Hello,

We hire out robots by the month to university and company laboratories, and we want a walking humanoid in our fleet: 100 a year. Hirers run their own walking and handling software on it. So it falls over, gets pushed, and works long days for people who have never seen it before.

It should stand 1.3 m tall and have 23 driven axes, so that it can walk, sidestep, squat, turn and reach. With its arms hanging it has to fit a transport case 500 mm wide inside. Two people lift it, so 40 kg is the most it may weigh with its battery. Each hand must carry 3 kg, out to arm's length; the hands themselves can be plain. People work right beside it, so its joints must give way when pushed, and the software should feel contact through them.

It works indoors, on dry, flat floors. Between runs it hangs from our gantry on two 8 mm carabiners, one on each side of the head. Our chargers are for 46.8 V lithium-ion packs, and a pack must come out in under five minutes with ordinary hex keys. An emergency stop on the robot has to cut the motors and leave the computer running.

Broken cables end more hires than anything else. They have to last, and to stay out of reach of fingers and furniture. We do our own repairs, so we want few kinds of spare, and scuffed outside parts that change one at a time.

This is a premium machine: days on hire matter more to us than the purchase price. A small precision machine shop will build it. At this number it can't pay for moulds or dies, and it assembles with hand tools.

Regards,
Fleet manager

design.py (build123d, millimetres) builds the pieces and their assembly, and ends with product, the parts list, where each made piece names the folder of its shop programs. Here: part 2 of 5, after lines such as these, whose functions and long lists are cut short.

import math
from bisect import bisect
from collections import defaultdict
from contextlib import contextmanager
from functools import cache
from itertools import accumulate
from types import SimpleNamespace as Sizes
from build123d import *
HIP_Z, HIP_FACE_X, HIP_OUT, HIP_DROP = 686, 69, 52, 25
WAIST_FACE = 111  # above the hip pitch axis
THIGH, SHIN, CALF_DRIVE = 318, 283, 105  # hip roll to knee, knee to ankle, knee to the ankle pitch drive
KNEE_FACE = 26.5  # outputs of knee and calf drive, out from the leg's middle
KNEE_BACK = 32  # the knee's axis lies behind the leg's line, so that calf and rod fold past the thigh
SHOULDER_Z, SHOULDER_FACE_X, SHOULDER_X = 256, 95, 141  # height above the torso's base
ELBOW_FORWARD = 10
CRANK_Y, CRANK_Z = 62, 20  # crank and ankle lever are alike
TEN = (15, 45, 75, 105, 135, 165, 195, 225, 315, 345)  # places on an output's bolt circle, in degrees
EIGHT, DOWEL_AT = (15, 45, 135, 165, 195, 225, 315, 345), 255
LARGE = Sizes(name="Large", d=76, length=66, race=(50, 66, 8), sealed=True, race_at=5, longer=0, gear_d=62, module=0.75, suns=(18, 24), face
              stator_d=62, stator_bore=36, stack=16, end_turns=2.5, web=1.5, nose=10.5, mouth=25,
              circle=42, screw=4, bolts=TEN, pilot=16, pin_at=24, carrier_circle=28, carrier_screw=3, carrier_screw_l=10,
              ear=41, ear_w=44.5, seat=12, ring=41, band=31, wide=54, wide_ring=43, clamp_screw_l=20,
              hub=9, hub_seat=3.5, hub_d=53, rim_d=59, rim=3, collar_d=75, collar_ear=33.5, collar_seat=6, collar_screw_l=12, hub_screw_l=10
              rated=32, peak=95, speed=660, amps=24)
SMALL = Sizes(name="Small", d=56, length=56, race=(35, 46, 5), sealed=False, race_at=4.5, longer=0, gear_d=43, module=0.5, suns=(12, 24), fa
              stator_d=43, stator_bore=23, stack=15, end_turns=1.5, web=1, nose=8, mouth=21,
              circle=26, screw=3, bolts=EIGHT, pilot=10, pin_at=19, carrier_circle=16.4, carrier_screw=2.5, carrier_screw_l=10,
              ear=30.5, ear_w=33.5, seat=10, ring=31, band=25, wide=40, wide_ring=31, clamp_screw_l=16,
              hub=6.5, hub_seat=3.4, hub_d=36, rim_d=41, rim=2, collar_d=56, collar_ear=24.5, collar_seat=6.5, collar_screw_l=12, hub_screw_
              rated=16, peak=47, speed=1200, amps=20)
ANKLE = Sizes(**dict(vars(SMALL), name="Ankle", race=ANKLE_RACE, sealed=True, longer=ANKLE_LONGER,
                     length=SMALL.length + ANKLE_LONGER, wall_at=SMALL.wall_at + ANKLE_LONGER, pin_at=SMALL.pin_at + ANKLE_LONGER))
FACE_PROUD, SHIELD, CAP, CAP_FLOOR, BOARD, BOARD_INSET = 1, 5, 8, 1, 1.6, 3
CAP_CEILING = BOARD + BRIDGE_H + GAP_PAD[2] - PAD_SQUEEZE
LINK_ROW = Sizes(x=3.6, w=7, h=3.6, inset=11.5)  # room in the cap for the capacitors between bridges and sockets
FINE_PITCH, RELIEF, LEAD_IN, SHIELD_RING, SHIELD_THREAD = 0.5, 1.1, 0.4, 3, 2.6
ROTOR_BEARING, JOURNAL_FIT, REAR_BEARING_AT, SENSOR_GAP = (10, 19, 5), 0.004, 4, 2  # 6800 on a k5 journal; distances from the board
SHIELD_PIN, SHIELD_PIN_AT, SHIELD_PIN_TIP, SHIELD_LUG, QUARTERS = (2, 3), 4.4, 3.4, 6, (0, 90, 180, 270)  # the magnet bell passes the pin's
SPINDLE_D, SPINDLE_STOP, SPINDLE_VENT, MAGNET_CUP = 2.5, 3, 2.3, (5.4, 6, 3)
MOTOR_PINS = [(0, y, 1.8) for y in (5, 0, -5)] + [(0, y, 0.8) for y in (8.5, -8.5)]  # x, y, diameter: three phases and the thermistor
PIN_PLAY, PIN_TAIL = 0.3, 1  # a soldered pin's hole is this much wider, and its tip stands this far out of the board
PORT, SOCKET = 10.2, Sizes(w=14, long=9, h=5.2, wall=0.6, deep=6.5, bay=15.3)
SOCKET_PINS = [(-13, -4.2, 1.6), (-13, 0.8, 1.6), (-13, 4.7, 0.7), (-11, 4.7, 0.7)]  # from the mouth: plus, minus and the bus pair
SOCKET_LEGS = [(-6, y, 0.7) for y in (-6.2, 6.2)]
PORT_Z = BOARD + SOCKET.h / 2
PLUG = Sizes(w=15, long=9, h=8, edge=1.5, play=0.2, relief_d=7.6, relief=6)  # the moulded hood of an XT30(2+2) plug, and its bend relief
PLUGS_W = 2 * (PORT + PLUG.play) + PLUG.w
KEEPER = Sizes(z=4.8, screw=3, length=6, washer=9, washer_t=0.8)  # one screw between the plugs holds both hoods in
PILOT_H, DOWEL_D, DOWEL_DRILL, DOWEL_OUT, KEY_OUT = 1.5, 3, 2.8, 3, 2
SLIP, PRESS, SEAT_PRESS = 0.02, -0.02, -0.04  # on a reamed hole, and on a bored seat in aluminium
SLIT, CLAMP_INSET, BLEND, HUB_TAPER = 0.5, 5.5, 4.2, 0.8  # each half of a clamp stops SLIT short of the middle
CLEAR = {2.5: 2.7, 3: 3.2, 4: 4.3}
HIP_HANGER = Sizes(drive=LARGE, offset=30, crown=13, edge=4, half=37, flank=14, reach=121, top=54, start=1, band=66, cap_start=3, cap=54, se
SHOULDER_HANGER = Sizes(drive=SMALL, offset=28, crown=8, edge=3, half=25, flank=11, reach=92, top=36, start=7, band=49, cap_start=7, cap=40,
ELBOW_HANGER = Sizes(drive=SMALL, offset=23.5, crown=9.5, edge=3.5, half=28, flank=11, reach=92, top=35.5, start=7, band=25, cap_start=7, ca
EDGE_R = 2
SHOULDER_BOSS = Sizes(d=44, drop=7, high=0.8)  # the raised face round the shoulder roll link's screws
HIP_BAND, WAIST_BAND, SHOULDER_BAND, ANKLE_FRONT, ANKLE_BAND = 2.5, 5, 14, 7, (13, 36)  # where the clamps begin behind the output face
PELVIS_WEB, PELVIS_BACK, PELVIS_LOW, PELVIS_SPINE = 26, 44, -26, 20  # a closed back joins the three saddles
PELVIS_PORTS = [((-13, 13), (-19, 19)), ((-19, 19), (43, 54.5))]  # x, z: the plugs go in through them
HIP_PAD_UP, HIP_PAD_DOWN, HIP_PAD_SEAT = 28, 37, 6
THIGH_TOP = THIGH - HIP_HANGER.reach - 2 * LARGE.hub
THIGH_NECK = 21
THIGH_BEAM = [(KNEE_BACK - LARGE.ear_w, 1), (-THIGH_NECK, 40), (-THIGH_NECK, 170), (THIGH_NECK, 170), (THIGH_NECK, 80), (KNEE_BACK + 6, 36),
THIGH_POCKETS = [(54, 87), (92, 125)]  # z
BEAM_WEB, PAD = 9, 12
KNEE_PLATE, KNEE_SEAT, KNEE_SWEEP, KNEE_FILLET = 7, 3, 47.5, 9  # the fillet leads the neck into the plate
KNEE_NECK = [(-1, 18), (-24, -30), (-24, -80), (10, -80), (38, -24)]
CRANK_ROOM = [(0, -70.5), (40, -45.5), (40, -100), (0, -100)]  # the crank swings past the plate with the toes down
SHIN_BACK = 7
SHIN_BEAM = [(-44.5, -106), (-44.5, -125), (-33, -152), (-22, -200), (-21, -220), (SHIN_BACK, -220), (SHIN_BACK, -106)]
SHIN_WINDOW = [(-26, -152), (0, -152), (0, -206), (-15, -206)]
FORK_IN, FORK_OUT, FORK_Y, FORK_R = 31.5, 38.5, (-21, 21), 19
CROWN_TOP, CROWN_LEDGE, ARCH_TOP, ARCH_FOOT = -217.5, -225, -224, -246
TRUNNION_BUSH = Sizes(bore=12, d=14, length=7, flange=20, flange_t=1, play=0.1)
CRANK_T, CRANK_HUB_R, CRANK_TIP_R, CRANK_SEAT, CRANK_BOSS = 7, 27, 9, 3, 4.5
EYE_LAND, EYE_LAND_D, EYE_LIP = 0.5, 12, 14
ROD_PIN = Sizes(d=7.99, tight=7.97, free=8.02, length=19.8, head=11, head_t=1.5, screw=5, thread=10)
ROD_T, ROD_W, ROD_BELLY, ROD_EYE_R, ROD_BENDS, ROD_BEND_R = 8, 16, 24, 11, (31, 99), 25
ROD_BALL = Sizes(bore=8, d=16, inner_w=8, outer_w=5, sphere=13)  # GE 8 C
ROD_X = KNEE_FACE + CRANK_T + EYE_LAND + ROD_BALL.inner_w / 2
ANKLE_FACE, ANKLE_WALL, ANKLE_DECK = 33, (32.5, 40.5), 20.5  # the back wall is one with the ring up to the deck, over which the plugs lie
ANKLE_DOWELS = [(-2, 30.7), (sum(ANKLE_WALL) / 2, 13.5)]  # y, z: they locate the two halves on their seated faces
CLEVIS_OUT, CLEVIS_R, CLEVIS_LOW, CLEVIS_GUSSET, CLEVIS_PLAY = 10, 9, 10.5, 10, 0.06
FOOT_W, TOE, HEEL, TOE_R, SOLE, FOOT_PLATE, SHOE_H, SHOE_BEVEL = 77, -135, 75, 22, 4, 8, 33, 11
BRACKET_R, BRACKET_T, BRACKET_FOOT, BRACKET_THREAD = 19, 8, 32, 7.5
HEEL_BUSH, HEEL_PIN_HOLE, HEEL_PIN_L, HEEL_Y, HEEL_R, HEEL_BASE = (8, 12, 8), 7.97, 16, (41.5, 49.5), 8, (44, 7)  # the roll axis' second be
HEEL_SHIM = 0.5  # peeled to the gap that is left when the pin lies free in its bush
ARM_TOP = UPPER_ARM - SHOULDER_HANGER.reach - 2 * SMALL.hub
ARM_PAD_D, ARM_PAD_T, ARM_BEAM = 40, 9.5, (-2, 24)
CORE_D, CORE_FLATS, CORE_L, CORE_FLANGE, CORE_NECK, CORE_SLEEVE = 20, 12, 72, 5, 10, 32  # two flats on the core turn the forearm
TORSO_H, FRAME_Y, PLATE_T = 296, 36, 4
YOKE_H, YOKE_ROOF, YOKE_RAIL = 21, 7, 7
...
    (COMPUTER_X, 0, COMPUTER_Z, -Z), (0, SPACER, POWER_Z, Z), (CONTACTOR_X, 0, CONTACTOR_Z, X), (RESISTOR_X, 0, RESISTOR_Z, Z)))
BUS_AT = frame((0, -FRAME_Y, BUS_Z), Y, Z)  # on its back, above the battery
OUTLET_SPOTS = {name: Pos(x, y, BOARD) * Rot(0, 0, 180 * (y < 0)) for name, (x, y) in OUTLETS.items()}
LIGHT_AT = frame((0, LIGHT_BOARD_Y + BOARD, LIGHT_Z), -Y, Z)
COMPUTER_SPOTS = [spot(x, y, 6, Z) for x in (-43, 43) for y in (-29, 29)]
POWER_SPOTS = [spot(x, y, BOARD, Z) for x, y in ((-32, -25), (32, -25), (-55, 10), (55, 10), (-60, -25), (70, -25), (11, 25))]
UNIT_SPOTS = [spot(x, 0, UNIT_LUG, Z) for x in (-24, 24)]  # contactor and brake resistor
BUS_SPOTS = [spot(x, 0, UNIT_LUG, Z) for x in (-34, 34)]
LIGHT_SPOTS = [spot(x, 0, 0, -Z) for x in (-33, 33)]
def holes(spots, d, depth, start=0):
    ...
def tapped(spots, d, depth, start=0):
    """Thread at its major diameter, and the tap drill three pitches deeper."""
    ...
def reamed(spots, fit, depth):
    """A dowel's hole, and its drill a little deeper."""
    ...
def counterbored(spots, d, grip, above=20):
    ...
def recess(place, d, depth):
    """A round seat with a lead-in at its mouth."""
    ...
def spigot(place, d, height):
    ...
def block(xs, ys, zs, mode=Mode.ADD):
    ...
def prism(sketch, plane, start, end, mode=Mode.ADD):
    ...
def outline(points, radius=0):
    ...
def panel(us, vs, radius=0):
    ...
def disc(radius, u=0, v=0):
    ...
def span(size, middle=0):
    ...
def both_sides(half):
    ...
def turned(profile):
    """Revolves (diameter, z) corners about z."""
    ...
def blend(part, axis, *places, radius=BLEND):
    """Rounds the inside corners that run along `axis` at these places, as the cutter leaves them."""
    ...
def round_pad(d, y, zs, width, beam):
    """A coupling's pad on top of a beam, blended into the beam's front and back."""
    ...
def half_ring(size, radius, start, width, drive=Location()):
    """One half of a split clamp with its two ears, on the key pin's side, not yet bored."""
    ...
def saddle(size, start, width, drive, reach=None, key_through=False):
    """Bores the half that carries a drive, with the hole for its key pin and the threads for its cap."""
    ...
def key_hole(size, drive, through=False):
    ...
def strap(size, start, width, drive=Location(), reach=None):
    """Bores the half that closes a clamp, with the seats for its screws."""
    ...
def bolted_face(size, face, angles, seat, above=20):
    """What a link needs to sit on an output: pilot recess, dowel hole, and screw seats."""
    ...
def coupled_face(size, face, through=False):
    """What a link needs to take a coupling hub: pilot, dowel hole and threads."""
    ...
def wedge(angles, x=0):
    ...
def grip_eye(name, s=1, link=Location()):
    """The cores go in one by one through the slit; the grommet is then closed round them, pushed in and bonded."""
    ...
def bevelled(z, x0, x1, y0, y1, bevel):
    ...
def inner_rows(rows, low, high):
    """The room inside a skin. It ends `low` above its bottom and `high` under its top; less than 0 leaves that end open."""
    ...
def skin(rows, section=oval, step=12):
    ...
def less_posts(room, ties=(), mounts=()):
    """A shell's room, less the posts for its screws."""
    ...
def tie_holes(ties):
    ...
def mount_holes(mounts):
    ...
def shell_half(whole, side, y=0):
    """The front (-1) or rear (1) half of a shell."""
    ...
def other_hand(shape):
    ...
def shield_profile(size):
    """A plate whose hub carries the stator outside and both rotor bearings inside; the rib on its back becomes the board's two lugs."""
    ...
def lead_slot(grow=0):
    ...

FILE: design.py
def end_shield(size):
    with BuildPart() as part:
        turned(shield_profile(size))
        with BuildSketch():
            Circle(size.d / 2)
            with Locations(*cap_posts(size, CAP_POSTS, 0)):
                Rectangle(2 * SHIELD_LUG, SHIELD_LUG, mode=Mode.SUBTRACT)
        extrude(amount=-SHIELD_RING, mode=Mode.SUBTRACT)
        with BuildSketch():  # the housing's pin takes one notch, whichever way the sockets are to look
            with Locations(*around(size.d - SHIELD_PIN_TIP, QUARTERS)):
                SlotCenterToCenter(SHIELD_PIN_TIP, SHIELD_PIN[0] + 0.1)
        extrude(amount=-SHIELD, mode=Mode.SUBTRACT)
        holes(cap_posts(size, CAP_POSTS, 0), 2.5, SHIELD)
        prism(lead_slot(), Plane(lead_place(size)), -SHIELD, 0, Mode.SUBTRACT)
    return part.part


def make_large_end_shield():
    return end_shield(LARGE)


def make_small_end_shield():
    return end_shield(SMALL)


def drive_cap(size):
    """The bridges' heat sink. It roofs the sockets, and its tongue between them takes the keeper, so that a pull on a plug goes into the metal."""
    bay, end = PLUG.w + 2 * PLUG.play, size.mouth + PLUG.long
    with BuildPart() as part:
        Cylinder(size.d / 2, CAP, align=ABOVE)
        with BuildSketch() as room:
            Circle(size.d / 2 - 3)
            with Locations(*around(size.d - 4, CAP_POSTS + COVER_POSTS)):
                SlotCenterToCenter(10, 6, mode=Mode.SUBTRACT)
            fillet([v for v in room.vertices() if Vector(v).length > size.d / 2 - 3.1], 2.6)
        extrude(amount=CAP_CEILING, mode=Mode.SUBTRACT)
        Cylinder(size.d / 2 - 2.5, BOARD, align=ABOVE, mode=Mode.SUBTRACT)
        prism(panel(span(LINK_ROW.w, LINK_ROW.x), span(size.d - 2 * LINK_ROW.inset), 2.6), Plane.XY, 0, BOARD + LINK_ROW.h, Mode.SUBTRACT)
        for y in (PORT, -PORT):
            prism(panel((size.mouth - SOCKET.bay, size.d), span(bay, y), 3.2), Plane.XY, 0, CAP - CAP_FLOOR, Mode.SUBTRACT)
            prism(panel((size.mouth - 2.6, size.d), span(bay, y), 2.6), Plane.XY, 0, CAP, Mode.SUBTRACT)
        block((size.mouth + 0.5, size.d), span(2 * PORT), (0, CAP), Mode.SUBTRACT)
        block((size.mouth + 0.5, end), span(2 * PORT - bay), (BOARD, CAP))
        tapped([keeper_spot(size)], KEEPER.screw, KEEPER.length)
        counterbored(cap_posts(size, CAP_POSTS, CAP_SEAT), 2.5, CAP)
        holes(cap_posts(size, COVER_POSTS, CAP), 3, CAP)
    return part.part


def make_large_drive_cap():
    return drive_cap(LARGE)


def make_small_drive_cap():
    return drive_cap(SMALL)


def driver_board(size):
    with BuildPart() as part:
        Cylinder(size.d / 2 - BOARD_INSET, BOARD, align=ABOVE)
        block((size.mouth, size.d), span(size.d), (0, BOARD), Mode.SUBTRACT)
        holes(cap_posts(size, CAP_POSTS, BOARD), CLEAR[2.5], BOARD)
        for places, pins in ((socket_places(size), SOCKET_PINS + SOCKET_LEGS), ([lead_place(size) * Pos(0, 0, BOARD)], MOTOR_PINS)):
            for x, y, d in pins:
                holes([place * Pos(x, y) for place in places], d + PIN_PLAY, BOARD)
    return part.part


def make_large_driver_board():
    return driver_board(LARGE)


def make_small_driver_board():
    return driver_board(SMALL)


def spindle_length(size):
    return size.length - CAP - SENSOR_GAP - MAGNET_CUP[1] + MAGNET_CUP[2] - SPINDLE_STOP


def encoder_spindle(size):
    with BuildPart() as part:
        Cylinder(SPINDLE_D / 2, spindle_length(size), align=BELOW)
    return part.part


def make_large_encoder_spindle():
    return encoder_spindle(LARGE)


def make_small_encoder_spindle():
    return encoder_spindle(SMALL)


# ================================================================ clamps and couplings
def clamp_cap(size, radius, width):
    with BuildPart() as part:
        half_ring(size, radius, 0, width, Rot(0, 0, 180))
        strap(size, 0, width)
    return part.part


def make_large_clamp_cap():
    return clamp_cap(LARGE, LARGE.ring, LARGE.band)


def make_small_clamp_cap():
    return clamp_cap(SMALL, SMALL.ring, SMALL.band)


def make_large_wide_cap():  # its upper ear stands a little over the hip's curve
    return clamp_cap(LARGE, LARGE.wide_ring, LARGE.wide)


def make_small_wide_cap():
    return clamp_cap(SMALL, SMALL.wide_ring, SMALL.wide)


def hub_profile(size):
    top, bore, floor = size.hub, size.pilot - 4, PILOT_H + 0.3
    return [(bore, top), (size.rim_d - 0.6, top), (size.rim_d, top - 0.3), (size.rim_d, top - size.rim), (size.hub_d, top - size.rim - HUB_TAPER),
            (size.hub_d, 0.3), (size.hub_d - 0.6, 0), (size.pilot + 0.8, 0), (size.pilot, 0.4), (size.pilot, floor), (bore, floor)]


def coupling_hub(size):
    with BuildPart() as part:
        turned(hub_profile(size))
        counterbored(around(size.circle, size.bolts, size.hub_seat), size.screw, size.hub_seat)
        holes(around(size.circle, (DOWEL_AT, 180 - DOWEL_AT), size.hub), DOWEL_D + SLIP, size.hub)
    return part.part


def make_large_coupling_hub():
    return coupling_hub(LARGE)


def make_small_coupling_hub():
    return coupling_hub(SMALL)


def collar_profile(size):
    """Its vee groove draws the rims of two hubs together."""
    flank = lambda d: size.rim + HUB_TAPER * (size.rim_d - d) / (size.rim_d - size.hub_d)
    bore, groove, end = size.hub_d + 1, size.rim_d + 0.6, size.hub - 0.6
    half = [(groove, flank(groove)), (bore, flank(bore)), (bore, end), (size.collar_d - 1.6, end), (size.collar_d, end - 0.8)]
    return half + [(d, -z) for d, z in reversed(half)]


def collar_spot(size):
    return spot(size.collar_ear, size.collar_seat, 0, Y)


def collar_half(size):
    with BuildPart() as part:
        turned(collar_profile(size))
        block(span(100), (-50, SLIT), span(40), Mode.SUBTRACT)
        counterbored([collar_spot(size)], size.screw, size.collar_seat)
        tapped([Rot(0, 0, 180) * collar_spot(size)], size.screw, size.collar_screw_l + 1.2)
    return part.part


def make_large_collar_half():
    return collar_half(LARGE)


def make_small_collar_half():
    return collar_half(SMALL)


# ================================================================ pelvis and legs
def make_pelvis_frame():
    size, out = LARGE, HIP_FACE_X - HIP_BAND
    neck = WAIST_FACE - WAIST_BAND - size.band
    with BuildPart() as part:
        for drive in HIP_DRIVES.values():
            half_ring(size, size.ring, HIP_BAND, size.band, drive)
        with BuildSketch(Plane.XZ.offset(-PELVIS_WEB)) as web:
            add(outline(both_sides([(out, 30), (out, size.ear_w), (58, size.ear_w), (size.ring - 1, 61), (size.ring - 1, neck)])))
            fillet([v for v in web.vertices() if abs(v.X) < out - 1 and v.Y < neck - 1], 8.5)
        extrude(amount=PELVIS_WEB - SLIT)
        blend(part, Axis.X, *((s * (out - size.band / 2), PELVIS_WEB, math.sqrt(size.ring ** 2 - PELVIS_WEB ** 2)) for s in (1, -1)))
        block(span(2 * (out - size.band)), (SLIT, PELVIS_BACK), (PELVIS_LOW, size.ear_w))
        prism(outline(both_sides([(out - size.band, SLIT), (out - size.band, PELVIS_WEB + 6), (PELVIS_SPINE, PELVIS_BACK)])), Plane.XY, size.ear_w, neck)
        half_ring(size, size.ring, WAIST_BAND, size.band, WAIST_DRIVE)
        for drive in HIP_DRIVES.values():
            saddle(size, HIP_BAND, size.band, drive, HIP_FACE_X + 1, key_through=True)
        saddle(size, WAIST_BAND, size.band, WAIST_DRIVE, key_through=True)
        for xs, zs in PELVIS_PORTS:
            prism(panel(xs, zs, 5), Plane.XZ, -PELVIS_BACK, -PELVIS_WEB, Mode.SUBTRACT)
        tapped(PELVIS_MOUNTS[-1] + PELVIS_MOUNTS[1], 3, 7, TIE_SEAT)
    return part.part


def roll_drive(link, way=-1):
    return frame((0, way * link.offset, 0), way * Y, -X)


def make_hip_pitch_link():
    size, top, low = LARGE, HIP_DROP + HIP_PAD_UP, HIP_DROP - HIP_PAD_DOWN
    tangent = size.wide_ring * math.sqrt(0.5)
    with BuildPart() as part:
        with BuildSketch(Plane.XZ) as arm:
            with BuildLine():
                Polyline((-tangent, -tangent), (-HIP_OUT, low), (-HIP_OUT, top), (16 - HIP_OUT, top), (-SLIT, size.ear_w), (-SLIT, -size.ear_w), (-size.seat, -size.ear_w))
                RadiusArc((-size.seat, -size.ear_w), (-tangent, -tangent), 2 * size.wide_ring)
            make_face()
            fillet([v for v in arm.vertices() if abs(v.X - 16 + HIP_OUT) < 0.1], 60)
        extrude(amount=size.wide / 2, both=True)
        fillet([e for e in part.edges() if abs(e.center().Y) > size.wide / 2 - 0.1 and e.center().Z > size.ear_w + 0.1], EDGE_R + 1)
        saddle(size, HIP_ROLL_BAND, size.wide, roll_drive(HIP_HANGER))
        key_hole(size, roll_drive(HIP_HANGER, 1))  # for the other leg
        bolted_face(size, HIP_PAD, EIGHT, HIP_PAD_SEAT, HIP_OUT)
    return part.part


def hung_drive(link):
    return frame((0, -link.reach, -link.offset), -Y, Z)


def crown_section(link, lift=0):
    half, edge = link.half + 1, link.edge + lift
    with BuildSketch(mode=Mode.PRIVATE) as sketch:
        with BuildLine():
            Polyline((-half, edge), (-half, -link.flank), (half, -link.flank), (half, edge))
            ThreePointArc((half, edge), (0, link.crown + lift), (-half, edge))
        make_face()
    return sketch.sketch


def shoulder_boss():
    boss = SHOULDER_BOSS
    with BuildPart(mode=Mode.PRIVATE) as part:
        with BuildSketch():
            with Locations((0, -boss.drop / 2)):
                SlotCenterToCenter(boss.drop, boss.d, rotation=90)
        extrude(amount=20)
        prism(crown_section(SHOULDER_HANGER, boss.high), Plane.XZ, -50, 50, Mode.INTERSECT)
    return part.part


def wrist_window(radius=0):
    """The wrist drive's plugs pass the elbow link's flank and the cuff."""
    link = ELBOW_HANGER
    return panel((SMALL.length - CAP - link.reach - 0.5, -20), span(PLUGS_W + 2 * SEAM, -link.offset), radius)


def hanger(link):
    size, end = link.drive, link.reach - link.start
    with BuildPart() as part:
        prism(crown_section(link), Plane.XZ, -50, end)
        with BuildSketch(Plane.XY.offset(-link.flank)):
            with Locations((0, -100)):
                SlotCenterToCenter(200, 2 * link.half, rotation=90)
        extrude(amount=50, mode=Mode.INTERSECT)
        fillet([e for e in part.edges() if e.bounding_box().min.Z > 1 and e.center().Y > 0.1 - end], EDGE_R)
        block(span(100), (-link.top, 60), (-50, 0), Mode.SUBTRACT)
        half_ring(size, size.ring, link.start, link.band, hung_drive(link))
        if link is SHOULDER_HANGER:
            blend(part, Axis.Y, *((x, 10 - end, math.sqrt(size.ring ** 2 - x ** 2) - link.offset) for x in span(2 * link.half)))
            add(shoulder_boss())
        saddle(size, link.cap_start, link.cap, hung_drive(link), link.reach - link.top)
        bolted_face(size, Location(), TEN, link.seat)
        if link is ELBOW_HANGER:
            prism(wrist_window(), Plane.YZ, -40, 40, Mode.SUBTRACT)
            holes(CUFF_SPOTS, 3, 16)
    return part.part


def make_hip_roll_link():
    return hanger(HIP_HANGER)


def make_thigh_frame():
    size = LARGE
    with BuildPart() as part:
        half_ring(size, size.ring, LEG_BAND, size.band, KNEE_DRIVES[1])
        prism(outline(THIGH_BEAM), Plane.YZ, *span(size.band))
        blend(part, Axis.X, (0, KNEE_BACK + 4, size.ring))
        round_pad(size.hub_d, 0, (THIGH_TOP - PAD, THIGH_TOP), size.band, span(2 * THIGH_NECK))
        for pocket in THIGH_POCKETS:
            for s in (1, -1):
                prism(panel(span(2 * THIGH_NECK - 10), pocket, 6.5), Plane.YZ, *sorted((s * BEAM_WEB / 2, s * size.band)), Mode.SUBTRACT)
        saddle(size, LEG_BAND, size.band, KNEE_DRIVES[1])
        key_hole(size, KNEE_DRIVES[-1])  # for the other leg
        coupled_face(size, THIGH_PAD)
        tapped(THIGH_MOUNTS + [clip_spot("thigh", s) for s in (1, -1)], 3, 7, TIE_SEAT)
    return part.part


def knee_link(s):
    size, drive = LARGE, CALF_DRIVES[s]
    across = lambda a, b: sorted((s * a, s * b))
    with BuildPart(mode=Mode.PRIVATE) as sweep:
        prism(disc(KNEE_SWEEP, KNEE_BACK), Plane.YZ, *span(2 * KNEE_FACE))
        fillet(sweep.edges().filter_by(GeomType.CIRCLE), KNEE_FILLET)
    with BuildPart() as part:
        with BuildSketch(Plane.YZ.offset(-s * size.band / 2)) as side:
            add(outline(KNEE_NECK))
            add(disc(size.d / 2, KNEE_BACK))
            fillet(side.vertices().sort_by_distance((KNEE_BACK, -size.d / 2))[0], KNEE_FILLET)
        extrude(amount=s * (size.band / 2 + KNEE_FACE + KNEE_PLATE))
        add(sweep.part, mode=Mode.SUBTRACT)
        half_ring(size, size.wide_ring, LEG_BAND, size.band, drive * Rot(0, 0, 180))
        blend(part, Axis.X, (0, 17, -66), (0, KNEE_NECK[1][0], -69))
        prism(outline(CRANK_ROOM), Plane.YZ, *across(size.band / 2, 60), Mode.SUBTRACT)
        block(span(size.band), (-size.ear_w, 1 - size.d / 2), span(2 * SLIT, -CALF_DRIVE))  # this ear seats on the shin frame, and the other one pinches
        strap(size, LEG_BAND, size.band, drive)
        holes([drive], size.d, KNEE_PLATE, -KNEE_PLATE)
        bolted_face(size, KNEE_DRIVES[s], TEN, KNEE_SEAT)
        tapped([clip_spot("shin", s)], 3, 7, TIE_SEAT)  # for the cable's clamp
    return part.part


def make_left_knee_link():
    return knee_link(1)


def make_right_knee_link():
    return knee_link(-1)


def make_shin_frame():
    size = LARGE
    with BuildPart() as part:
        half_ring(size, size.wide_ring, LEG_BAND, size.band, CALF_DRIVES[1])
        prism(outline(SHIN_BEAM), Plane.YZ, *span(size.band))
        blend(part, Axis.X, (0, FORK_Y[1], -CALF_DRIVE - size.wide_ring))
        crown = [(FORK_OUT - 5, CROWN_TOP), (FORK_OUT, CROWN_TOP - 5), (FORK_OUT, CROWN_LEDGE), (FORK_IN, CROWN_LEDGE), (FORK_IN, ARCH_FOOT)]
        prism(outline(both_sides(crown)), Plane.XZ, -FORK_Y[1], -FORK_Y[0])
        with BuildSketch(Plane.XZ):
            with BuildLine():
                ThreePointArc((1.5 - FORK_IN, ARCH_FOOT), (0, ARCH_TOP), (FORK_IN - 1.5, ARCH_FOOT))
                Line((FORK_IN - 1.5, ARCH_FOOT), (1.5 - FORK_IN, ARCH_FOOT))
            make_face()
        extrude(amount=40, both=True, mode=Mode.SUBTRACT)
        prism(outline(SHIN_WINDOW, 6.5), Plane.YZ, -20, 20, Mode.SUBTRACT)
        saddle(size, LEG_BAND, size.band, CALF_DRIVES[1])
        key_hole(size, CALF_DRIVES[-1])  # for the other leg
        for spots in CHEEK_SPOTS.values():
            tapped(spots[:2], 4, 8.2, 3)
            holes(spots[2:], 4, 14)
        tapped(SHIN_MOUNTS, 3, 6.5, 2)
    return part.part


def fork_cheek(s):
    """Built round the ankle's axis."""
    top, bush = CROWN_LEDGE + SHIN, TRUNNION_BUSH
    seat = spot(s * FORK_IN, 0, 0, -s * X)
    sunk = SMALL.ring + bush.play + bush.flange_t - FORK_IN
    with BuildPart() as part:
        with BuildSketch(Plane.YZ.offset(s * FORK_IN)):
            Circle(FORK_R)
            add(outline([(-FORK_R, 0), (FORK_R, 0), (FORK_Y[1], top - 22), (FORK_Y[1], top), (FORK_Y[0], top), (FORK_Y[0], top - 22)]))
        extrude(amount=s * (FORK_OUT - FORK_IN))
        fillet([e for e in part.edges() if s * e.center().X > FORK_OUT - 0.1 and e.center().Z < top - 0.1], EDGE_R)
        holes([seat], bush.flange + 1, sunk)
        recess(seat * Pos(0, 0, -sunk), bush.d + PRESS, FORK_OUT - FORK_IN)
        counterbored([Pos(0, 0, SHIN) * p for p in CHEEK_SPOTS[s]], 4, 3)
    return part.part


def make_left_cheek():
    return fork_cheek(1)


def make_right_cheek():
    return fork_cheek(-1)

def make_crank():
    """Built on its output face, the pin toward +y."""
    throw = math.hypot(CRANK_Y, CRANK_Z)
    lean = math.asin((CRANK_HUB_R - CRANK_TIP_R) / throw)
    with BuildPart() as part:
        with BuildSketch():
            Circle(CRANK_HUB_R)
            add(disc(CRANK_TIP_R, 0, throw))
            add(outline(both_sides([(r * math.cos(lean), y + r * math.sin(lean)) for r, y in ((CRANK_HUB_R, 0), (CRANK_TIP_R, throw))])))
        extrude(amount=CRANK_T)
        prism(disc(CRANK_TIP_R - 1, 0, throw), Plane.XY, -CRANK_BOSS, 0)
        prism(disc(EYE_LAND_D / 2, 0, throw), Plane.XY, CRANK_T, CRANK_T + EYE_LAND)
        bolted_face(LARGE, Location(), TEN, CRANK_SEAT)
        holes([Pos(0, throw, CRANK_T + EYE_LAND)], ROD_PIN.tight, 20)
    return part.part


def rod_pin_profile():
    pin = ROD_PIN
    return [(0, pin.length), (pin.d - 0.8, pin.length), (pin.d, pin.length - 0.6), (pin.d, 0), (pin.head, 0), (pin.head, 0.3 - pin.head_t), (pin.head - 0.6, -pin.head_t), (0, -pin.head_t)]


def make_rod_pin():
    """Pressed into crank or clevis; the ball sits on its plain shank, and a screw in its end clamps it."""
    with BuildPart() as part:
        turned(rod_pin_profile())
        tapped([Pos(0, 0, ROD_PIN.length)], ROD_PIN.screw, ROD_PIN.thread)
    return part.part


@cache
def make_left_rod():
    """From its lower eye up. It is cranked round the shin."""
    length, (low, high) = SHIN - CALF_DRIVE, ROD_BENDS
    lean = ROD_T / 2 * math.tan(math.atan2(ROD_X, high - low) / 2)
    with BuildPart() as part:
        with BuildSketch(Plane.YZ.offset(-10)) as side:
            with BuildLine():
                for s, z in ((1, 0), (-1, length)):
                    ThreePointArc((s * ROD_W / 2, 0), (s * ROD_BELLY / 2, length / 2), (s * ROD_W / 2, length))
                    Line((-ROD_W / 2, z), (ROD_W / 2, z))
            make_face()
            with Locations((0, 0), (0, length)):
                Circle(ROD_EYE_R)
            fillet([v for v in side.vertices() if 2 < v.Y < length - 2], 12)
        extrude(amount=ROD_X + 20)
        with BuildSketch(Plane.XZ) as front:
            flanks = [[(s * ROD_T / 2, -20), (s * ROD_T / 2, low - s * lean), (ROD_X + s * ROD_T / 2, high - s * lean), (ROD_X + s * ROD_T / 2, length + 20)] for s in (1, -1)]
            add(outline(flanks[0] + flanks[1][::-1]))
            fillet([v for v in front.vertices() if 0 < v.Y < length], ROD_BEND_R)
        extrude(amount=40, both=True, mode=Mode.INTERSECT)
        eyes = [spot(ROD_T / 2, 0, 0, X), spot(ROD_X + ROD_T / 2, 0, length, X)]  # each ring is pressed in against a lip
        holes(eyes, ROD_BALL.d + SEAT_PRESS, (ROD_T + ROD_BALL.outer_w) / 2)
        holes(eyes, EYE_LIP, ROD_T)
    return part.part


def make_right_rod():
    return other_hand(make_left_rod())


def clevis_cheek(s):
    """It runs out into the ankle's back wall with a fillet under it and inside it, and a gusset outside."""
    root, back, inside = sum(ANKLE_WALL) / 2, ANKLE_WALL[1], ROD_BALL.inner_w / 2 + EYE_LAND
    with BuildPart(mode=Mode.PRIVATE) as part:
        with BuildSketch(Plane.YZ) as side:
            add(outline([(root, 0), (back, 0), (back, CLEVIS_LOW), (CRANK_Y, CRANK_Z - CLEVIS_R), (CRANK_Y, ANKLE_DECK), (root, ANKLE_DECK)]))
            add(disc(CLEVIS_R, CRANK_Y, CRANK_Z))
            fillet([side.vertices().sort_by_distance(p)[0] for p in ((back, CLEVIS_LOW), (CRANK_Y - CLEVIS_R, ANKLE_DECK))], BLEND)
        extrude(amount=s * SMALL.ring)
        with BuildSketch() as plan:
            edge, tip = CLEVIS_OUT + CLEVIS_GUSSET + 1, CRANK_Y + 2 * CLEVIS_R
            add(outline([(s * x, y) for x, y in ((0, root), (edge, root), (edge, back), (CLEVIS_OUT, back), (CLEVIS_OUT, tip), (inside, tip), (inside, back), (0, back))]))
            for x, radius in ((CLEVIS_OUT, CLEVIS_GUSSET), (inside, BLEND)):
                fillet(plan.vertices().sort_by_distance((s * x, back))[0], radius)
        extrude(amount=CRANK_Z + 2 * CLEVIS_R, mode=Mode.INTERSECT)
        prism(disc(EYE_LAND_D / 2, CRANK_Y, CRANK_Z), Plane.YZ, *sorted((s * (ROD_BALL.inner_w + CLEVIS_PLAY) / 2, s * inside)))
    return part.part


def ankle_half(s):
    """Clamps the roll drive; carries one trunnion of the pitch axis and one cheek of the rod's clevis.
    Above the drive the halves seat on each other and are dowelled; the lower ears pinch."""
    size, (start, width), (wall, back), front = ANKLE, ANKLE_BAND, ANKLE_WALL, ANKLE_FRONT - ANKLE_FACE
    with BuildPart(mode=Mode.PRIVATE) as bore:
        prism(disc(size.d / 2), Plane.XZ, -wall, ANKLE_FACE)
        fillet(bore.edges().sort_by(Axis.Y)[-1], BLEND)
    with BuildPart() as part:
        half_ring(size, size.ring, ANKLE_FRONT, back - front, ANKLE_DRIVE * Rot(0, 0, 0 if s > 0 else 180))
        block((0, s * SLIT), (front, back), (0, size.ear_w))
        prism(outline([(s * 26, -16), (s * size.ring, -8), (s * size.ring, 8), (s * 26, 16)]), Plane.XZ, -back, -front)
        prism(panel((start + width - ANKLE_FACE, 2 * back), (ANKLE_DECK, 50), BLEND), Plane.YZ, *span(80), Mode.SUBTRACT)  # room for the plugs
        add(clevis_cheek(s))
        holes([HEEL_AXIS], HEEL_BUSH[1] + SEAT_PRESS, back - wall + 1, wall - back)
        spigot(spot(s * size.ring, 0, 0, s * X), TRUNNION_BUSH.bore - 0.04, TRUNNION_BUSH.length + LEAD_IN)
        if s > 0:
            saddle(size, start, width, ANKLE_DRIVE, start + width, key_through=True)
        else:
            strap(size, start, width, ANKLE_DRIVE, start + width)
        add(bore.part, mode=Mode.SUBTRACT)
        reamed([spot(0, y, z, -s * X) for y, z in ANKLE_DOWELS], *((PRESS, 8 - DOWEL_OUT) if s > 0 else (SLIP, DOWEL_OUT + 0.5)))
        holes([spot(20, CRANK_Y, CRANK_Z, X)], ROD_PIN.tight if s > 0 else ROD_PIN.free, 40)
        tapped([clip_spot("ankle", -s)], 3, 7, TIE_SEAT)  # for the cable's clamp
    return part.part


def make_ankle_saddle():
    return ankle_half(1)


def make_ankle_strap():
    return ankle_half(-1)


def make_foot_bracket():
    low = PLATE_Z + FOOT_PLATE
    with BuildPart() as part:
        prism(disc(BRACKET_R), Plane.XZ, ANKLE_FACE, ANKLE_FACE + BRACKET_T)
        with BuildSketch(Plane.YZ) as leg:
            add(outline([(-ANKLE_FACE - y, z) for y, z in ((0, 0), (0, low), (BRACKET_FOOT, low), (BRACKET_FOOT, low + 10), (BRACKET_T, low + 10), (BRACKET_T, 0))]))
            fillet([v for v in leg.vertices() if v.X == -ANKLE_FACE - BRACKET_T and v.Y < -1], 7)
        extrude(amount=BRACKET_R, both=True)
        bolted_face(SMALL, FOOT_FACE, EIGHT, 4, 10)
        holes(BRACKET_SPOTS, 4, 16)
        holes(INSTEP_SPOTS, 3, 12)
    return part.part


def make_heel_bracket():
    low, (width, height) = PLATE_Z + FOOT_PLATE, HEEL_BASE
    with BuildPart() as part:
        with BuildSketch(Plane.XZ.offset(-HEEL_Y[1])):
            Circle(HEEL_R)
            add(outline(both_sides([(width / 2, low + HEEL_SHIM), (width / 2, low + height), (HEEL_R, low + height), (HEEL_R, 0)])))
            Circle(HEEL_PIN_HOLE / 2, mode=Mode.SUBTRACT)
        extrude(amount=HEEL_Y[1] - HEEL_Y[0])
        blend(part, Axis.Y, *((x, HEEL_Y[0], low + height) for x in span(2 * HEEL_R)))
        holes(HEEL_SPOTS, 4.5, height)
    return part.part


def make_foot_plate():
    with BuildPart() as part:
        prism(foot_outline(WALL + SEAM), Plane.XY, PLATE_Z, PLATE_Z + FOOT_PLATE)
        for ys in ((TOE + 28, -ANKLE_FACE - BRACKET_FOOT - 8), (8 - ANKLE_FACE, HEEL_Y[0] - 6)):
            for s in (1, -1):
                prism(panel(span(20, s * 16), ys, 7), Plane.XY, PLATE_Z + 3, 0, Mode.SUBTRACT)
        counterbored(BRACKET_SPOTS, 4, 5)
        counterbored(SHOE_SPOTS, 3, 5)
        holes(HEEL_SPOTS, 4, 20)
    return part.part


# ================================================================ arms
def make_shoulder_pitch_link():
    size, pad = SMALL, SHOULDER_PAD.position.X
    with BuildPart() as part:
        block((pad, -size.seat), span(size.wide), span(size.d - 1))  # rectangular neck
        half_ring(size, size.wide_ring, SHOULDER_ROLL_BAND, size.wide, roll_drive(SHOULDER_HANGER))
        blend(part, Axis.Y, *((-math.sqrt(size.wide_ring ** 2 - z ** 2), 0, z) for z in span(size.d - 1)))
        saddle(size, SHOULDER_ROLL_BAND, size.wide, roll_drive(SHOULDER_HANGER))
        coupled_face(size, SHOULDER_PAD, through=True)
        tapped(SPOOL_SPOTS, 3, 7, TIE_SEAT)
    return part.part


def make_shoulder_roll_link():
    return hanger(SHOULDER_HANGER)


def make_upper_arm_frame():
    size = SMALL
    with BuildPart() as part:
        half_ring(size, size.ring, ELBOW_BAND, size.band, ELBOW_DRIVES[1])
        block(span(size.band), ARM_BEAM, (size.seat, ARM_TOP - 1))
        blend(part, Axis.X, *((0, y, math.sqrt(size.ring ** 2 - y ** 2)) for y in ARM_BEAM))
        round_pad(ARM_PAD_D, ELBOW_FORWARD, (ARM_TOP - ARM_PAD_T, ARM_TOP), size.band, ARM_BEAM)
        saddle(size, ELBOW_BAND, size.band, ELBOW_DRIVES[1])
        key_hole(size, ELBOW_DRIVES[-1])  # for the other arm
        coupled_face(size, ARM_PAD)
        tapped(ARM_MOUNTS, 3, 7, TIE_SEAT)
    return part.part


def make_elbow_link():
    return hanger(ELBOW_HANGER)


def core_profile():
    d, pilot, floor = SMALL.hub_d, SMALL.pilot, PILOT_H + 0.3
    return [(0, CORE_L), (CORE_D - 2, CORE_L), (CORE_D, CORE_L - 1), (CORE_D, CORE_FLANGE), (d - 1, CORE_FLANGE), (d, CORE_FLANGE - 0.5),
            (d, 0.3), (d - 0.6, 0), (pilot + 0.8, 0), (pilot, 0.4), (pilot, floor), (0, floor)]


def make_forearm_core():
    with BuildPart() as part:
        turned(core_profile())
        holes(around(SMALL.circle, EIGHT, CORE_FLANGE), CLEAR[SMALL.screw], CORE_FLANGE)
        holes(around(SMALL.circle, [DOWEL_AT], CORE_FLANGE), DOWEL_D + SLIP, CORE_FLANGE)
        for s in (1, -1):
            block(span(2 * CORE_D), (s * CORE_FLATS / 2, s * CORE_D), (CORE_NECK, CORE_L), Mode.SUBTRACT)
        holes([Rot(0, 180, 0) * p for p in CORE_SPOTS], 3, 2 * CORE_D)
    return part.part


# ================================================================ torso and neck
def make_shoulder_yoke():
    size, out = SMALL, SHOULDER_FACE_X - SHOULDER_BAND
    with BuildPart() as part:
        block(span(2 * out), span(2 * FRAME_Y), (TORSO_H - YOKE_H, TORSO_H))
        for s, drive in SHOULDER_DRIVES.items():
            block((s * out, s * (out - size.band)), span(2 * FRAME_Y), (SHOULDER_Z + SLIT, TORSO_H))
            saddle(size, SHOULDER_BAND, size.band, drive, SHOULDER_BAND + size.band + 5)
            counterbored([Pos(s * LUG_X, 0, TORSO_H) * p for p in LUG_SPOTS], 3, 10)
        prism(panel(span(2 * (out - size.band)), span(2 * (FRAME_Y - YOKE_RAIL)), 8.5), Plane.XY, SHOULDER_Z, TORSO_H - YOKE_ROOF, Mode.SUBTRACT)
        for s in (1, -1):
            tapped(FRAME_SPOTS[s].yoke, 4, 8, PLATE_T)
            tapped(CHEST_MOUNTS[s][:4], 3, 6.5, TIE_SEAT)
        holes([Pos(0, 0, TORSO_H) * p for p in NECK_SPOTS], 4, 12)
        holes([Pos(0, NECK_SLOT_Y, TORSO_H)], YOKE_HOLE, YOKE_ROOF)
    return part.part


def make_torso_base():
    with BuildPart() as part:
        block(span(BASE_W), span(2 * FRAME_Y), (0, BASE_H))
        block(span(100), span(2 * (FRAME_Y - BASE_RAIL)), (BASE_FLOOR, BASE_H), Mode.SUBTRACT)
        coupled_face(LARGE, TORSO_PAD)
        holes([Pos(0, 0, BASE_FLOOR) * p for p in IMU_SPOTS], 3, BASE_H)
        for s in (1, -1):
            holes(FRAME_SPOTS[s].base, 4, PLATE_T + BASE_RAIL)
            tapped(CHEST_MOUNTS[s][4:], 3, 6.5, TIE_SEAT)
    return part.part


def grommet_window():
    return span(GROMMET[0]), span(GROMMET[1], GROMMET_Z), 5


def make_cable_grommet():
    with BuildPart() as part:
        with BuildSketch(Plane.XZ):
            add(panel(*grommet_window()))
            with Locations(*[(x, GROMMET_Z) for x in (-FEED_X, 0, FEED_X)]):
                Circle(LEG_LEAD.bore / 2, mode=Mode.SUBTRACT)
                Rectangle(1.5, GROMMET[1], align=(Align.CENTER, Align.MIN), mode=Mode.SUBTRACT)  # the cores are pushed in sideways
        extrude(amount=PLATE_T / 2, both=True)
    return part.part


def frame_plate(s, windows, threads):
    spots = FRAME_SPOTS[s]
    with BuildPart() as part:
        prism(outline(both_sides(FRAME_OUTLINES[s]), 4), Plane.XZ, *sorted((-s * FRAME_Y, -s * (FRAME_Y + PLATE_T))))
        for xs, zs, radius in windows:
            prism(panel(xs, zs, radius), Plane.XZ, -50, 50, Mode.SUBTRACT)
        holes(spots.yoke + spots.base, 4.5, PLATE_T)
        holes(spots.shelf + spots.side, 3.4, PLATE_T)
        for places, d in threads:
            holes(places, d, 20)
    return part.part


def make_front_plate():
    units = ((COMPUTER_AT, COMPUTER_SPOTS), (POWER_AT, POWER_SPOTS), (BUS_AT, BUS_SPOTS), (CONTACTOR_AT, UNIT_SPOTS), (RESISTOR_AT, UNIT_SPOTS))
    windows = [grommet_window(), (span(68), (40, 50), 3), (span(90), (88, 122), 8), (span(19, DOCK_X), span(14, DOCK_Z - 2), 3),
               (span(60, COMPUTER_X + 3), (166, 214), 8), (span(110), (252, 273), 8)]
    return frame_plate(-1, windows, [([at * p for at, spots in units for p in spots] + DOCK_SPOTS, 3)])


def make_back_plate():
    windows = [grommet_window(), (span(BATTERY_W + 1), (BATTERY_Z[0] - 0.3, BATTERY_Z[1] + 0.5), BATTERY_R), (span(110), (230, 274.5), 8)]
    return frame_plate(1, windows, [(HATCH_MOUNTS, 3), (BATTERY_SPOTS, 4)])


def make_side_plate():
    with BuildPart() as part:
        block(span(SIDE_T), span(2 * FRAME_Y), SIDE_Z)
        prism(panel(span(48), (SIDE_Z[0] + 18, SIDE_Z[1] - 18), 10), Plane.YZ, -5, 5, Mode.SUBTRACT)
        for s in (1, -1):
            tapped([Pos(-SIDE_X, 0, 0) * p for p in FRAME_SPOTS[s].side[:2]], 3, 7.5, PLATE_T)
        holes([Pos(-SIDE_X, 0, 0) * p for p in TRAY_SPOTS[1]], 3, 20)
    return part.part


def make_battery_shelf():
    with BuildPart() as part:
        block(span(SHELF_W), span(2 * FRAME_Y), (BATTERY_Z[0] - SHELF_T, BATTERY_Z[0]))
        prism(panel(span(SHELF_W - 26), span(44), 10), Plane.XY, 0, 100, Mode.SUBTRACT)
        for s in (1, -1):
            tapped(FRAME_SPOTS[s].shelf, 3, 7.5, PLATE_T)
    return part.part


def make_lifting_lug():
    with BuildPart() as part:
        with BuildSketch(Plane.YZ) as side:
            Rectangle(LUG_W, LUG_H, align=(Align.CENTER, Align.MIN))
            fillet(side.vertices().group_by(Axis.Y)[-1], 10)
            with Locations((0, LUG_H / 2)):
                Circle(LUG_EYE / 2, mode=Mode.SUBTRACT)
        extrude(amount=LUG_T / 2, both=True)
        tapped(LUG_SPOTS, 3, 8.5, 9)
    return part.part


def make_neck():
    with BuildPart() as part:
        prism(panel(span(NECK_BASE[0]), span(NECK_BASE[1]), 4), Plane.XY, 0, NECK_BASE[2])
        prism(panel(span(NECK_W), span(NECK_D), 1.5), Plane.XY, 0, NECK_H)
        counterbored(NECK_SPOTS, 4, 4)
        tapped(HEAD_PLATE_SPOTS, 3, 7.5, HEAD_PLATE_T)
        prism(panel(span(NECK_SLOT[0]), span(NECK_SLOT[1], NECK_SLOT_Y), 3.2), Plane.XY, 0, NECK_H, Mode.SUBTRACT)  # the camera's cable
    return part.part


def make_head_plate():  # above the chin
    chin = HEAD_Z - TORSO_H
    eye, half = chin + EYE_Z, NECK_W / 2
    with BuildPart() as part:
        edge = [(half, NECK_BASE[2] + 0.5), (half, eye - 12), (30, eye - 12), (30, eye + 12), (half, eye + 12), (half, eye + 32)]
        prism(outline(both_sides(edge), 2), Plane.XZ, NECK_D / 2, NECK_D / 2 + HEAD_PLATE_T)
        holes(HEAD_PLATE_SPOTS + [Pos(0, 0, chin) * p for p in CAMERA_SPOTS], 3.4, HEAD_PLATE_T)
        holes([Pos(0, 0, chin) * p for p in HEAD_MOUNTS], 3, 10)
    return part.part


def bare_board(size, spots):
    with BuildPart() as part:
        prism(panel(span(size[0]), span(size[1])), Plane.XY, 0, BOARD)
        holes(spots, CLEAR[3], 10, -5)
    return part.part


def make_power_board():
    with BuildPart() as part:
        add(bare_board(POWER_BOARD, POWER_SPOTS))
        for places, pins in (([Pos(*at, BOARD) for at in TERMINALS.values()], TERMINAL_PINS), (OUTLET_SPOTS.values(), OUTLET_PINS)):
            for x, y, d in pins:
                holes([place * Pos(x, y) for place in places], d, BOARD)
    return part.part


def make_light_board():
    return bare_board(LIGHT_BOARD, LIGHT_SPOTS)


# ================================================================ covers
def visor_outline(grow=0):
    """The visor is bonded against the top of its opening, and has play on the other three sides."""
    v = VISOR
    half, corner = v.half + grow, v.corner - 2 * grow
    with BuildSketch(mode=Mode.PRIVATE) as sketch:
        with BuildLine():
            Polyline((-half, corner), (-half, v.top), (half, v.top), (half, corner))
            ThreePointArc((half, corner), (0, v.low - 2 * grow), (-half, corner))
        make_face()
    return sketch.sketch


@cache
def head_shell():
    with BuildPart(mode=Mode.PRIVATE) as part:
        add(skin(HEAD_ROWS, step=8))
        add(less_posts(skin(inner_rows(HEAD_ROWS, WALL, WALL), step=8), HEAD_TIES, HEAD_MOUNTS), mode=Mode.SUBTRACT)
        block(span(NECK_W + 1), (-NECK_D / 2 - HEAD_PLATE_T - 0.5, NECK_D / 2 + 0.5), (-1, 6), Mode.SUBTRACT)
        tie_holes(HEAD_TIES)
        mount_holes(HEAD_MOUNTS)
    return part.part


def make_face_shell():
    with BuildPart() as part:
        add(shell_half(head_shell(), -1, -NECK_D / 2))
        prism(visor_outline(GLUE_GAP), Plane.XZ, 20, 80, Mode.SUBTRACT)
    return part.part


def make_head_back():
    return shell_half(head_shell(), 1, -NECK_D / 2)


def make_visor():
    with BuildPart() as part:
        add(head_shell())
        prism(visor_outline(), Plane.XZ, 20, 80, Mode.INTERSECT)
        for x, d in VISOR.holes:
            holes([spot(x, -80, EYE_Z, -Y)], d, 60)
    return part.part


def light_outline(grow=0):
    with BuildSketch(mode=Mode.PRIVATE) as sketch:
        with Locations((0, LIGHT_Z)):
            SlotOverall(LIGHT[0] + 2 * grow, LIGHT[1] + 2 * grow)
    return sketch.sketch


@cache
def torso_shell():
    mounts, light_posts = CHEST_MOUNTS[-1] + CHEST_MOUNTS[1] + HATCH_MOUNTS, [LIGHT_AT * s for s in LIGHT_SPOTS]
    with BuildPart(mode=Mode.PRIVATE) as room:
        add(less_posts(skin(inner_rows(CHEST_ROWS, WALL, WALL), bevelled, 8), mounts=mounts))
        holes(light_posts, 7, 30, BOARD)
        prism(light_outline(3), Plane.XZ, LIGHT_SEAT, 90, Mode.SUBTRACT)
        holes([spot(0, STOP_Y - 3, STOP_Z, -Y)], 40, 20)
    with BuildPart(mode=Mode.PRIVATE) as part:
        add(skin(CHEST_ROWS, bevelled, 8))
        add(room.part, mode=Mode.SUBTRACT)
        block(span(2 * (SHOULDER_FACE_X - SHOULDER_BAND + SEAM)), span(2 * FRAME_Y), (TORSO_H - 8, TORSO_H + 1), Mode.SUBTRACT)
        block(span(BASE_W + 2 * SEAM), span(2 * FRAME_Y), (-1, 8), Mode.SUBTRACT)
        prism(disc(TRAY.r + TRAY.wall + SEAM, 0, SHOULDER_Z), Plane.YZ, -100, 100, Mode.SUBTRACT)  # closed by the cable spools
        mount_holes(mounts)
        holes(light_posts, 2.3, 8.6, BOARD)
    return part.part


def make_chest_cover():
    with BuildPart() as part:
        add(shell_half(torso_shell(), -1))
        prism(light_outline(GLUE_GAP), Plane.XZ, 60, 90, Mode.SUBTRACT)
        for z in range(150, 215, 10):  # air to and from the computer's fan
            prism(panel((-56, -30), span(4, z), 1.9), Plane.YZ, -100, 100, Mode.SUBTRACT)
    return part.part


def make_light_bar():
    with BuildPart() as part:
        add(torso_shell())
        prism(light_outline(), Plane.XZ, 60, 90, Mode.INTERSECT)
        prism(light_outline(2.5), Plane.XZ, LIGHT_SEAT - 1.5, LIGHT_SEAT)  # bonded flange
    return part.part


def hatch_outline(grow=0):
    return panel(span(HATCH_W + 2 * grow), (HATCH_Z[0] - grow, HATCH_Z[1] + grow), 16 + grow)


def make_back_cover():
    with BuildPart() as part:
        add(shell_half(torso_shell(), 1))
        prism(hatch_outline(SEAM), Plane.XZ, -80, -FRAME_Y - 1, Mode.SUBTRACT)
        prism(panel(*TRUNK_PORT), Plane.XZ, -80, -47, Mode.SUBTRACT)  # cables to waist and legs
        grip_eye("waist start")
        holes([spot(0, STOP_Y, STOP_Z, Y)], 34, 10, -10)
        holes([spot(0, STOP_Y, STOP_Z, Y)], STOP_HOLE, 10)
    return part.part


def make_battery_hatch():
    with BuildPart() as part:
        add(torso_shell())
        prism(hatch_outline(), Plane.XZ, -80, -FRAME_Y - 1, Mode.INTERSECT)
        for z in range(160, 205, 10):
            prism(panel(span(80), span(4, z), 1.9), Plane.XZ, -80, -50, Mode.SUBTRACT)
        for x in (0, CHARGE_X):  # main switch and charging socket
            prism(disc(10, x, SWITCH_Z), Plane.XZ, -80, -50, Mode.SUBTRACT)
    return part.part

@cache
def pelvis_shell():
    strip, mounts = HIP_FACE_X - HIP_BAND - LARGE.band - 1, PELVIS_MOUNTS[-1] + PELVIS_MOUNTS[1]
    with BuildPart(mode=Mode.PRIVATE) as room:
        add(less_posts(skin(inner_rows(PELVIS_ROWS, WALL, -1), step=7), mounts=mounts))
        for tie in PELVIS_TIES:
            block(span(POST_D, tie.position.X), (-TIE_SEAT, 10), (-50, -LARGE.d / 2 - 0.5), Mode.SUBTRACT)
    with BuildPart(mode=Mode.PRIVATE) as part:
        add(skin(PELVIS_ROWS, step=7))
        add(room.part, mode=Mode.SUBTRACT)
        for s in (1, -1):
            block((s * strip, s * 80), span(140), (-60, LARGE.ear_w + 0.7), Mode.SUBTRACT)
        tie_holes(PELVIS_TIES)
        mount_holes(mounts)
    return part.part


def make_pelvis_front():
    return shell_half(pelvis_shell(), -1, SLIT)


def make_pelvis_back():
    with BuildPart() as part:
        add(shell_half(pelvis_shell(), 1, SLIT))
        for window in (HIP_PORT, WAIST_PORT):
            prism(panel(*window), Plane.XZ, -70, -30, Mode.SUBTRACT)
        grip_eye("waist end")
        for s in (1, -1):
            grip_eye("hip pitch start", s)
    return part.part


def clear_of_drive(y, z, *notches):
    """Opens a leg's shell for a crosswise drive and its cap."""
    rim = LEG_CAP.r + 0.6
    prism(disc(rim, y, z), Plane.YZ, -60, -LARGE.band / 2, Mode.SUBTRACT)
    prism(disc(LARGE.d / 2 + 2.5, y, z), Plane.YZ, 0, 60, Mode.SUBTRACT)
    for up in notches:
        holes([spot(-60, y - math.sqrt(rim ** 2 - up ** 2), z + up, -X)], NOTCH_D, 36)


def thigh_hollow(grow=0):
    h = THIGH_HOLLOW
    prism(panel((h.y - grow, 80), (h.z[0] - grow, h.z[1] + grow), h.r + grow), Plane.YZ, h.x - grow, 60, Mode.SUBTRACT)


@cache
def thigh_shell():
    with BuildPart(mode=Mode.PRIVATE) as room:
        add(less_posts(skin(inner_rows(THIGH_ROWS, -1, WALL), step=18), THIGH_TIES, THIGH_MOUNTS))
        thigh_hollow(WALL)
        block(KNEE_WEB.x, (-60, -THIGH_NECK + 5), KNEE_WEB.z, Mode.SUBTRACT)  # the knee's cable rolls beside this web
        prism(disc(GUIDE_D / 2, *KNEE_GUIDES[0]), Plane.YZ, -60, -LARGE.band / 2 - 1, Mode.SUBTRACT)
    with BuildPart(mode=Mode.PRIVATE) as part:
        add(skin(THIGH_ROWS, step=18))
        thigh_hollow()
        add(room.part, mode=Mode.SUBTRACT)
        holes([THIGH_PAD], LARGE.hub_d + 1, 10, -1)
        clear_of_drive(KNEE_BACK, 0, KNEE_NOTCH)
        block(span(100), (0, 60), (0, LEG_CAP.r + 1), Mode.SUBTRACT)
        holes([spot(x, -60, THIGH_TOP + 0.5, -Y) for x in THIGH_NICKS], NOTCH_D, 36)
        holes([spot(*THIGH_DOT, X)], NOTCH_D, 18)
        tie_holes(THIGH_TIES)
        mount_holes(THIGH_MOUNTS)
        for window in THIGH_PORTS:
            prism(panel(*window), Plane.XZ, -60, -THIGH_NECK, Mode.SUBTRACT)
        prism(panel(*KNEE_PORT), Plane.YZ, -60, -31, Mode.SUBTRACT)
    return part.part


def make_left_thigh_front():
    with BuildPart() as part:
        with BuildSketch(mode=Mode.PRIVATE) as tongue:  # it reaches into the shin's cover, and leads the cable back into the thigh as the knee straightens
            add(disc(KNEE_TONGUE.r + WALL, KNEE_BACK))
            add(disc(LEG_CAP.r + 2 * SEAM, KNEE_BACK), mode=Mode.SUBTRACT)
            add(wedge(KNEE_TONGUE.angles, KNEE_BACK), mode=Mode.INTERSECT)
        prism(tongue.sketch, Plane.YZ, KNEE_TONGUE.x[0], KNEE_WEB.x[1])
        prism(disc(KNEE_TONGUE.r, KNEE_BACK), Plane.YZ, *KNEE_TONGUE.x, Mode.SUBTRACT)
        add(shell_half(thigh_shell(), -1))
    return part.part


def make_left_thigh_back():
    with BuildPart() as part:
        add(shell_half(thigh_shell(), 1))
        grip_eye("hip yaw end")
    return part.part


def make_right_thigh_front():
    return other_hand(make_left_thigh_front())


def make_right_thigh_back():
    return other_hand(make_left_thigh_back())


def calf(inset):
    """The barrel behind the ankle pitch drive."""
    with BuildPart(mode=Mode.PRIVATE) as part:
        prism(disc(CALF_R - inset, 0, -CALF_DRIVE), Plane.YZ, CALF_X[0] + inset, CALF_X[1] - inset)
        fillet(part.edges().filter_by(GeomType.CIRCLE), 5 - inset)
        block(span(100), (-60, -5 - inset), span(400), Mode.SUBTRACT)
    return part.part


@cache
def shin_shell():
    with BuildPart(mode=Mode.PRIVATE) as room:
        add(skin(inner_rows(SHIN_ROWS, -1, -1), step=20))
        add(calf(WALL))
        holes(SHIN_TIES, POST_D, 200, -100)
        holes(SHIN_MOUNTS, POST_D, 12, -10)
        prism(disc(GUIDE_D / 2, *KNEE_GUIDES[1]), Plane.YZ, -60, -GUIDE_D / 2, Mode.SUBTRACT)
    with BuildPart(mode=Mode.PRIVATE) as part:
        add(skin(SHIN_ROWS, step=20))
        add(calf(0))
        add(room.part, mode=Mode.SUBTRACT)
        clear_of_drive(KNEE_BACK, 0)
        clear_of_drive(0, -CALF_DRIVE, CALF_NOTCH, -CALF_NOTCH)
        holes([spot(x, y, z, x * X) for x, y, z in SHIN_DOTS], NOTCH_D, 11.5)
        holes([spot(x, -60, -3.5, -Y) for x in KNEE_NICKS], 2, 25)
        block(span(100), (0, 30), (-KNEE_SWEEP, 10), Mode.SUBTRACT)
        block(span(LARGE.band + 3), (-70, 0), (-3, 10), Mode.SUBTRACT)  # window at the knee
        block((0, 60), (KNEE_NECK[1][0] - 3, 30), (-KNEE_SWEEP - 1, 10), Mode.SUBTRACT)
        block((0, 60), (KNEE_NECK[1][0] - 0.5, 7), (-75, 0), Mode.SUBTRACT)
        prism(outline([(0, KNEE_NECK[3][1]), *((y + 1, z) for y, z in KNEE_NECK[3:]), (0, KNEE_NECK[4][1])]), Plane.YZ, -LARGE.band / 2 - 0.5, 60, Mode.SUBTRACT)
        block((KNEE_FACE - 0.5, 60), span(140), (-CALF_DRIVE - 32, 10), Mode.SUBTRACT)  # knee link and crank lie outside
        block((20, 60), (-34, -6), (-CALF_DRIVE - 32, 10), Mode.SUBTRACT)
        prism(disc(90, 0, SHIN_ROWS[0][0] + 5 - 90), Plane.XZ, 5, 60, Mode.SUBTRACT)
        tie_holes(SHIN_TIES)
        mount_holes(SHIN_MOUNTS)
    return part.part


def make_left_shin_front():
    return shell_half(shin_shell(), -1)


def fairlead():
    """The ankle's cable slides through it, and so stays behind the fork's cheek."""
    (x, _, z), back, low = FAIRLEAD.at, FORK_Y[1] + SEAM, SHIN_ROWS[0][0]
    arm = span(FAIRLEAD.arm, x + FAIRLEAD.r)
    with BuildPart(mode=Mode.PRIVATE) as part:
        with Locations(FAIRLEAD.at):
            Torus(FAIRLEAD.r, FAIRLEAD.bar)
        block(span(100), (0, back), span(20, z), Mode.SUBTRACT)
        block(arm, (back, back + WALL), (z, low + FAIRLEAD.arm))
        block(arm, (SHIN_BACK + WALL, back), (low + WALL, low + FAIRLEAD.arm))
    return part.part


def make_left_shin_back():
    with BuildPart() as part:
        add(shell_half(shin_shell(), 1))
        block(*SHIN_PORT, Mode.SUBTRACT)
        grip_eye("ankle start")
        add(fairlead())
    return part.part


def make_right_shin_front():
    return other_hand(make_left_shin_front())


def make_right_shin_back():
    return other_hand(make_left_shin_back())


def motor_cap(cap):
    """A cup over a drive's rear end, open at the plugs; z = 0 is the driver board's underside."""
    size, flat = cap.drive, cap.drive.mouth - 0.5
    low, high = cap.start - size.length + CAP, cap.end - size.length + CAP
    with BuildPart(mode=Mode.PRIVATE) as room:
        prism(disc(cap.r - WALL), Plane.XY, low, high - WALL)
        if cap in (SHOULDER_CAP, HIP_CAP):
            block((flat - WALL, 60), span(100), (CAP + SEAM, high), Mode.SUBTRACT)
    with BuildPart() as part:
        prism(disc(cap.r), Plane.XY, low, high)
        fillet(part.edges().sort_by(Axis.Z)[-1], cap.edge)
        add(room.part, mode=Mode.SUBTRACT)
        with Locations(*cap_posts(size, COVER_POSTS, CAP)):
            Cylinder(POST_D / 2, high - CAP - 1, align=ABOVE)
        mount_holes(motor_cap_spots(cap))
        if cap in (SHOULDER_CAP, HIP_CAP):  # the cables of its angled plugs run back along a flat
            block((flat, 60), span(100), (low, high), Mode.SUBTRACT)
        elif cap is LEG_CAP:  # it covers the plugs, with a slot for each cable
            for y in (PORT, -PORT):
                prism(panel(span(CABLE_SLOT, y), (low - CABLE_SLOT, PORT_Z + CABLE_SLOT / 2), 4), Plane.YZ, flat, 60, Mode.SUBTRACT)
        else:
            prism(panel(span(PLUGS_W + 2 * SEAM), (low - CAP, CAP + 2), 2), Plane.YZ, flat, 60, Mode.SUBTRACT)
    return part.part


def make_leg_motor_cap():
    return motor_cap(LEG_CAP)


def make_elbow_cap():
    return motor_cap(ELBOW_CAP)


def roll_cap(cap, link, grips, s=1):
    """A roll drive's cap. The cable to the yaw drive coils round the roll axis, between the cap and a lid on its back"""
    size, top = cap.drive, cap.end - link.offset
    centre = Location(Plane((0, size.length - CAP - link.offset, 0), x_dir=-Z, z_dir=Y)).inverse()
    back, (radius, z), lid = Plane(centre * Location(Plane.XZ)), cap.hub, top + cap.gap
    with BuildPart() as part:
        prism(disc(cap.lid), back, -lid - GUIDE_WALL, -lid)
        fillet(part.edges().filter_by(GeomType.CIRCLE), 0.6)
        if cap is HIP_CAP:  # the cable from the pelvis comes in over the lid
            prism(panel(span(CABLE_SLOT, -s * PORT), (-size.d, -size.mouth + 3), 4), back, -lid - GUIDE_WALL, -lid, Mode.SUBTRACT)
            prism(disc(cap.tab[0], s * cap.tab[1], cap.tab[2]), back, -lid - GUIDE_WALL, -lid)
        prism(disc(radius, 0, z), back, -lid, -top)
        add(motor_cap(cap))
        mount_holes(motor_cap_spots(cap))
        for name in grips:
            grip_eye(name, s, centre)
    return part.part


def make_shoulder_cap():
    return roll_cap(SHOULDER_CAP, SHOULDER_HANGER, ["shoulder roll start"])


def make_left_hip_cap():
    return roll_cap(HIP_CAP, HIP_HANGER, ["hip pitch end", "hip roll start"])


def make_right_hip_cap():
    return roll_cap(HIP_CAP, HIP_HANGER, ["hip pitch end", "hip roll start"], -1)


def cable_saddle(saddle):
    """Bonded to the back of a yaw drive's clamp cap, clear of its screws and of the plugs; it grips the cables that come and go."""
    size = saddle.link.drive
    plugs = size.length - CAP + PORT_Z - saddle.link.reach
    with BuildPart() as part:
        prism(disc(size.wide_ring + WALL), Plane.XY, *saddle.z)
        prism(panel(saddle.x, saddle.z, 3), Plane.XZ, -60, 0, Mode.INTERSECT)
        if saddle is SHOULDER_SADDLE:
            for limb in SHOULDER_SADDLE_ARM:
                block(*limb)
        for name in saddle.grips:
            grip_eye(name)
        prism(disc(size.wide_ring + GRIP_PLAY), Plane.XY, -saddle.link.reach, 0, Mode.SUBTRACT)
        prism(panel(span(PLUGS_W + 2 * SEAM), span(KEEPER.washer + 2, plugs), 1), Plane.XZ, -60, 0, Mode.SUBTRACT)
    return part.part


def make_left_hip_saddle():
    return cable_saddle(HIP_SADDLE)


def make_right_hip_saddle():
    return other_hand(make_left_hip_saddle())


def make_left_shoulder_saddle():
    return cable_saddle(SHOULDER_SADDLE)
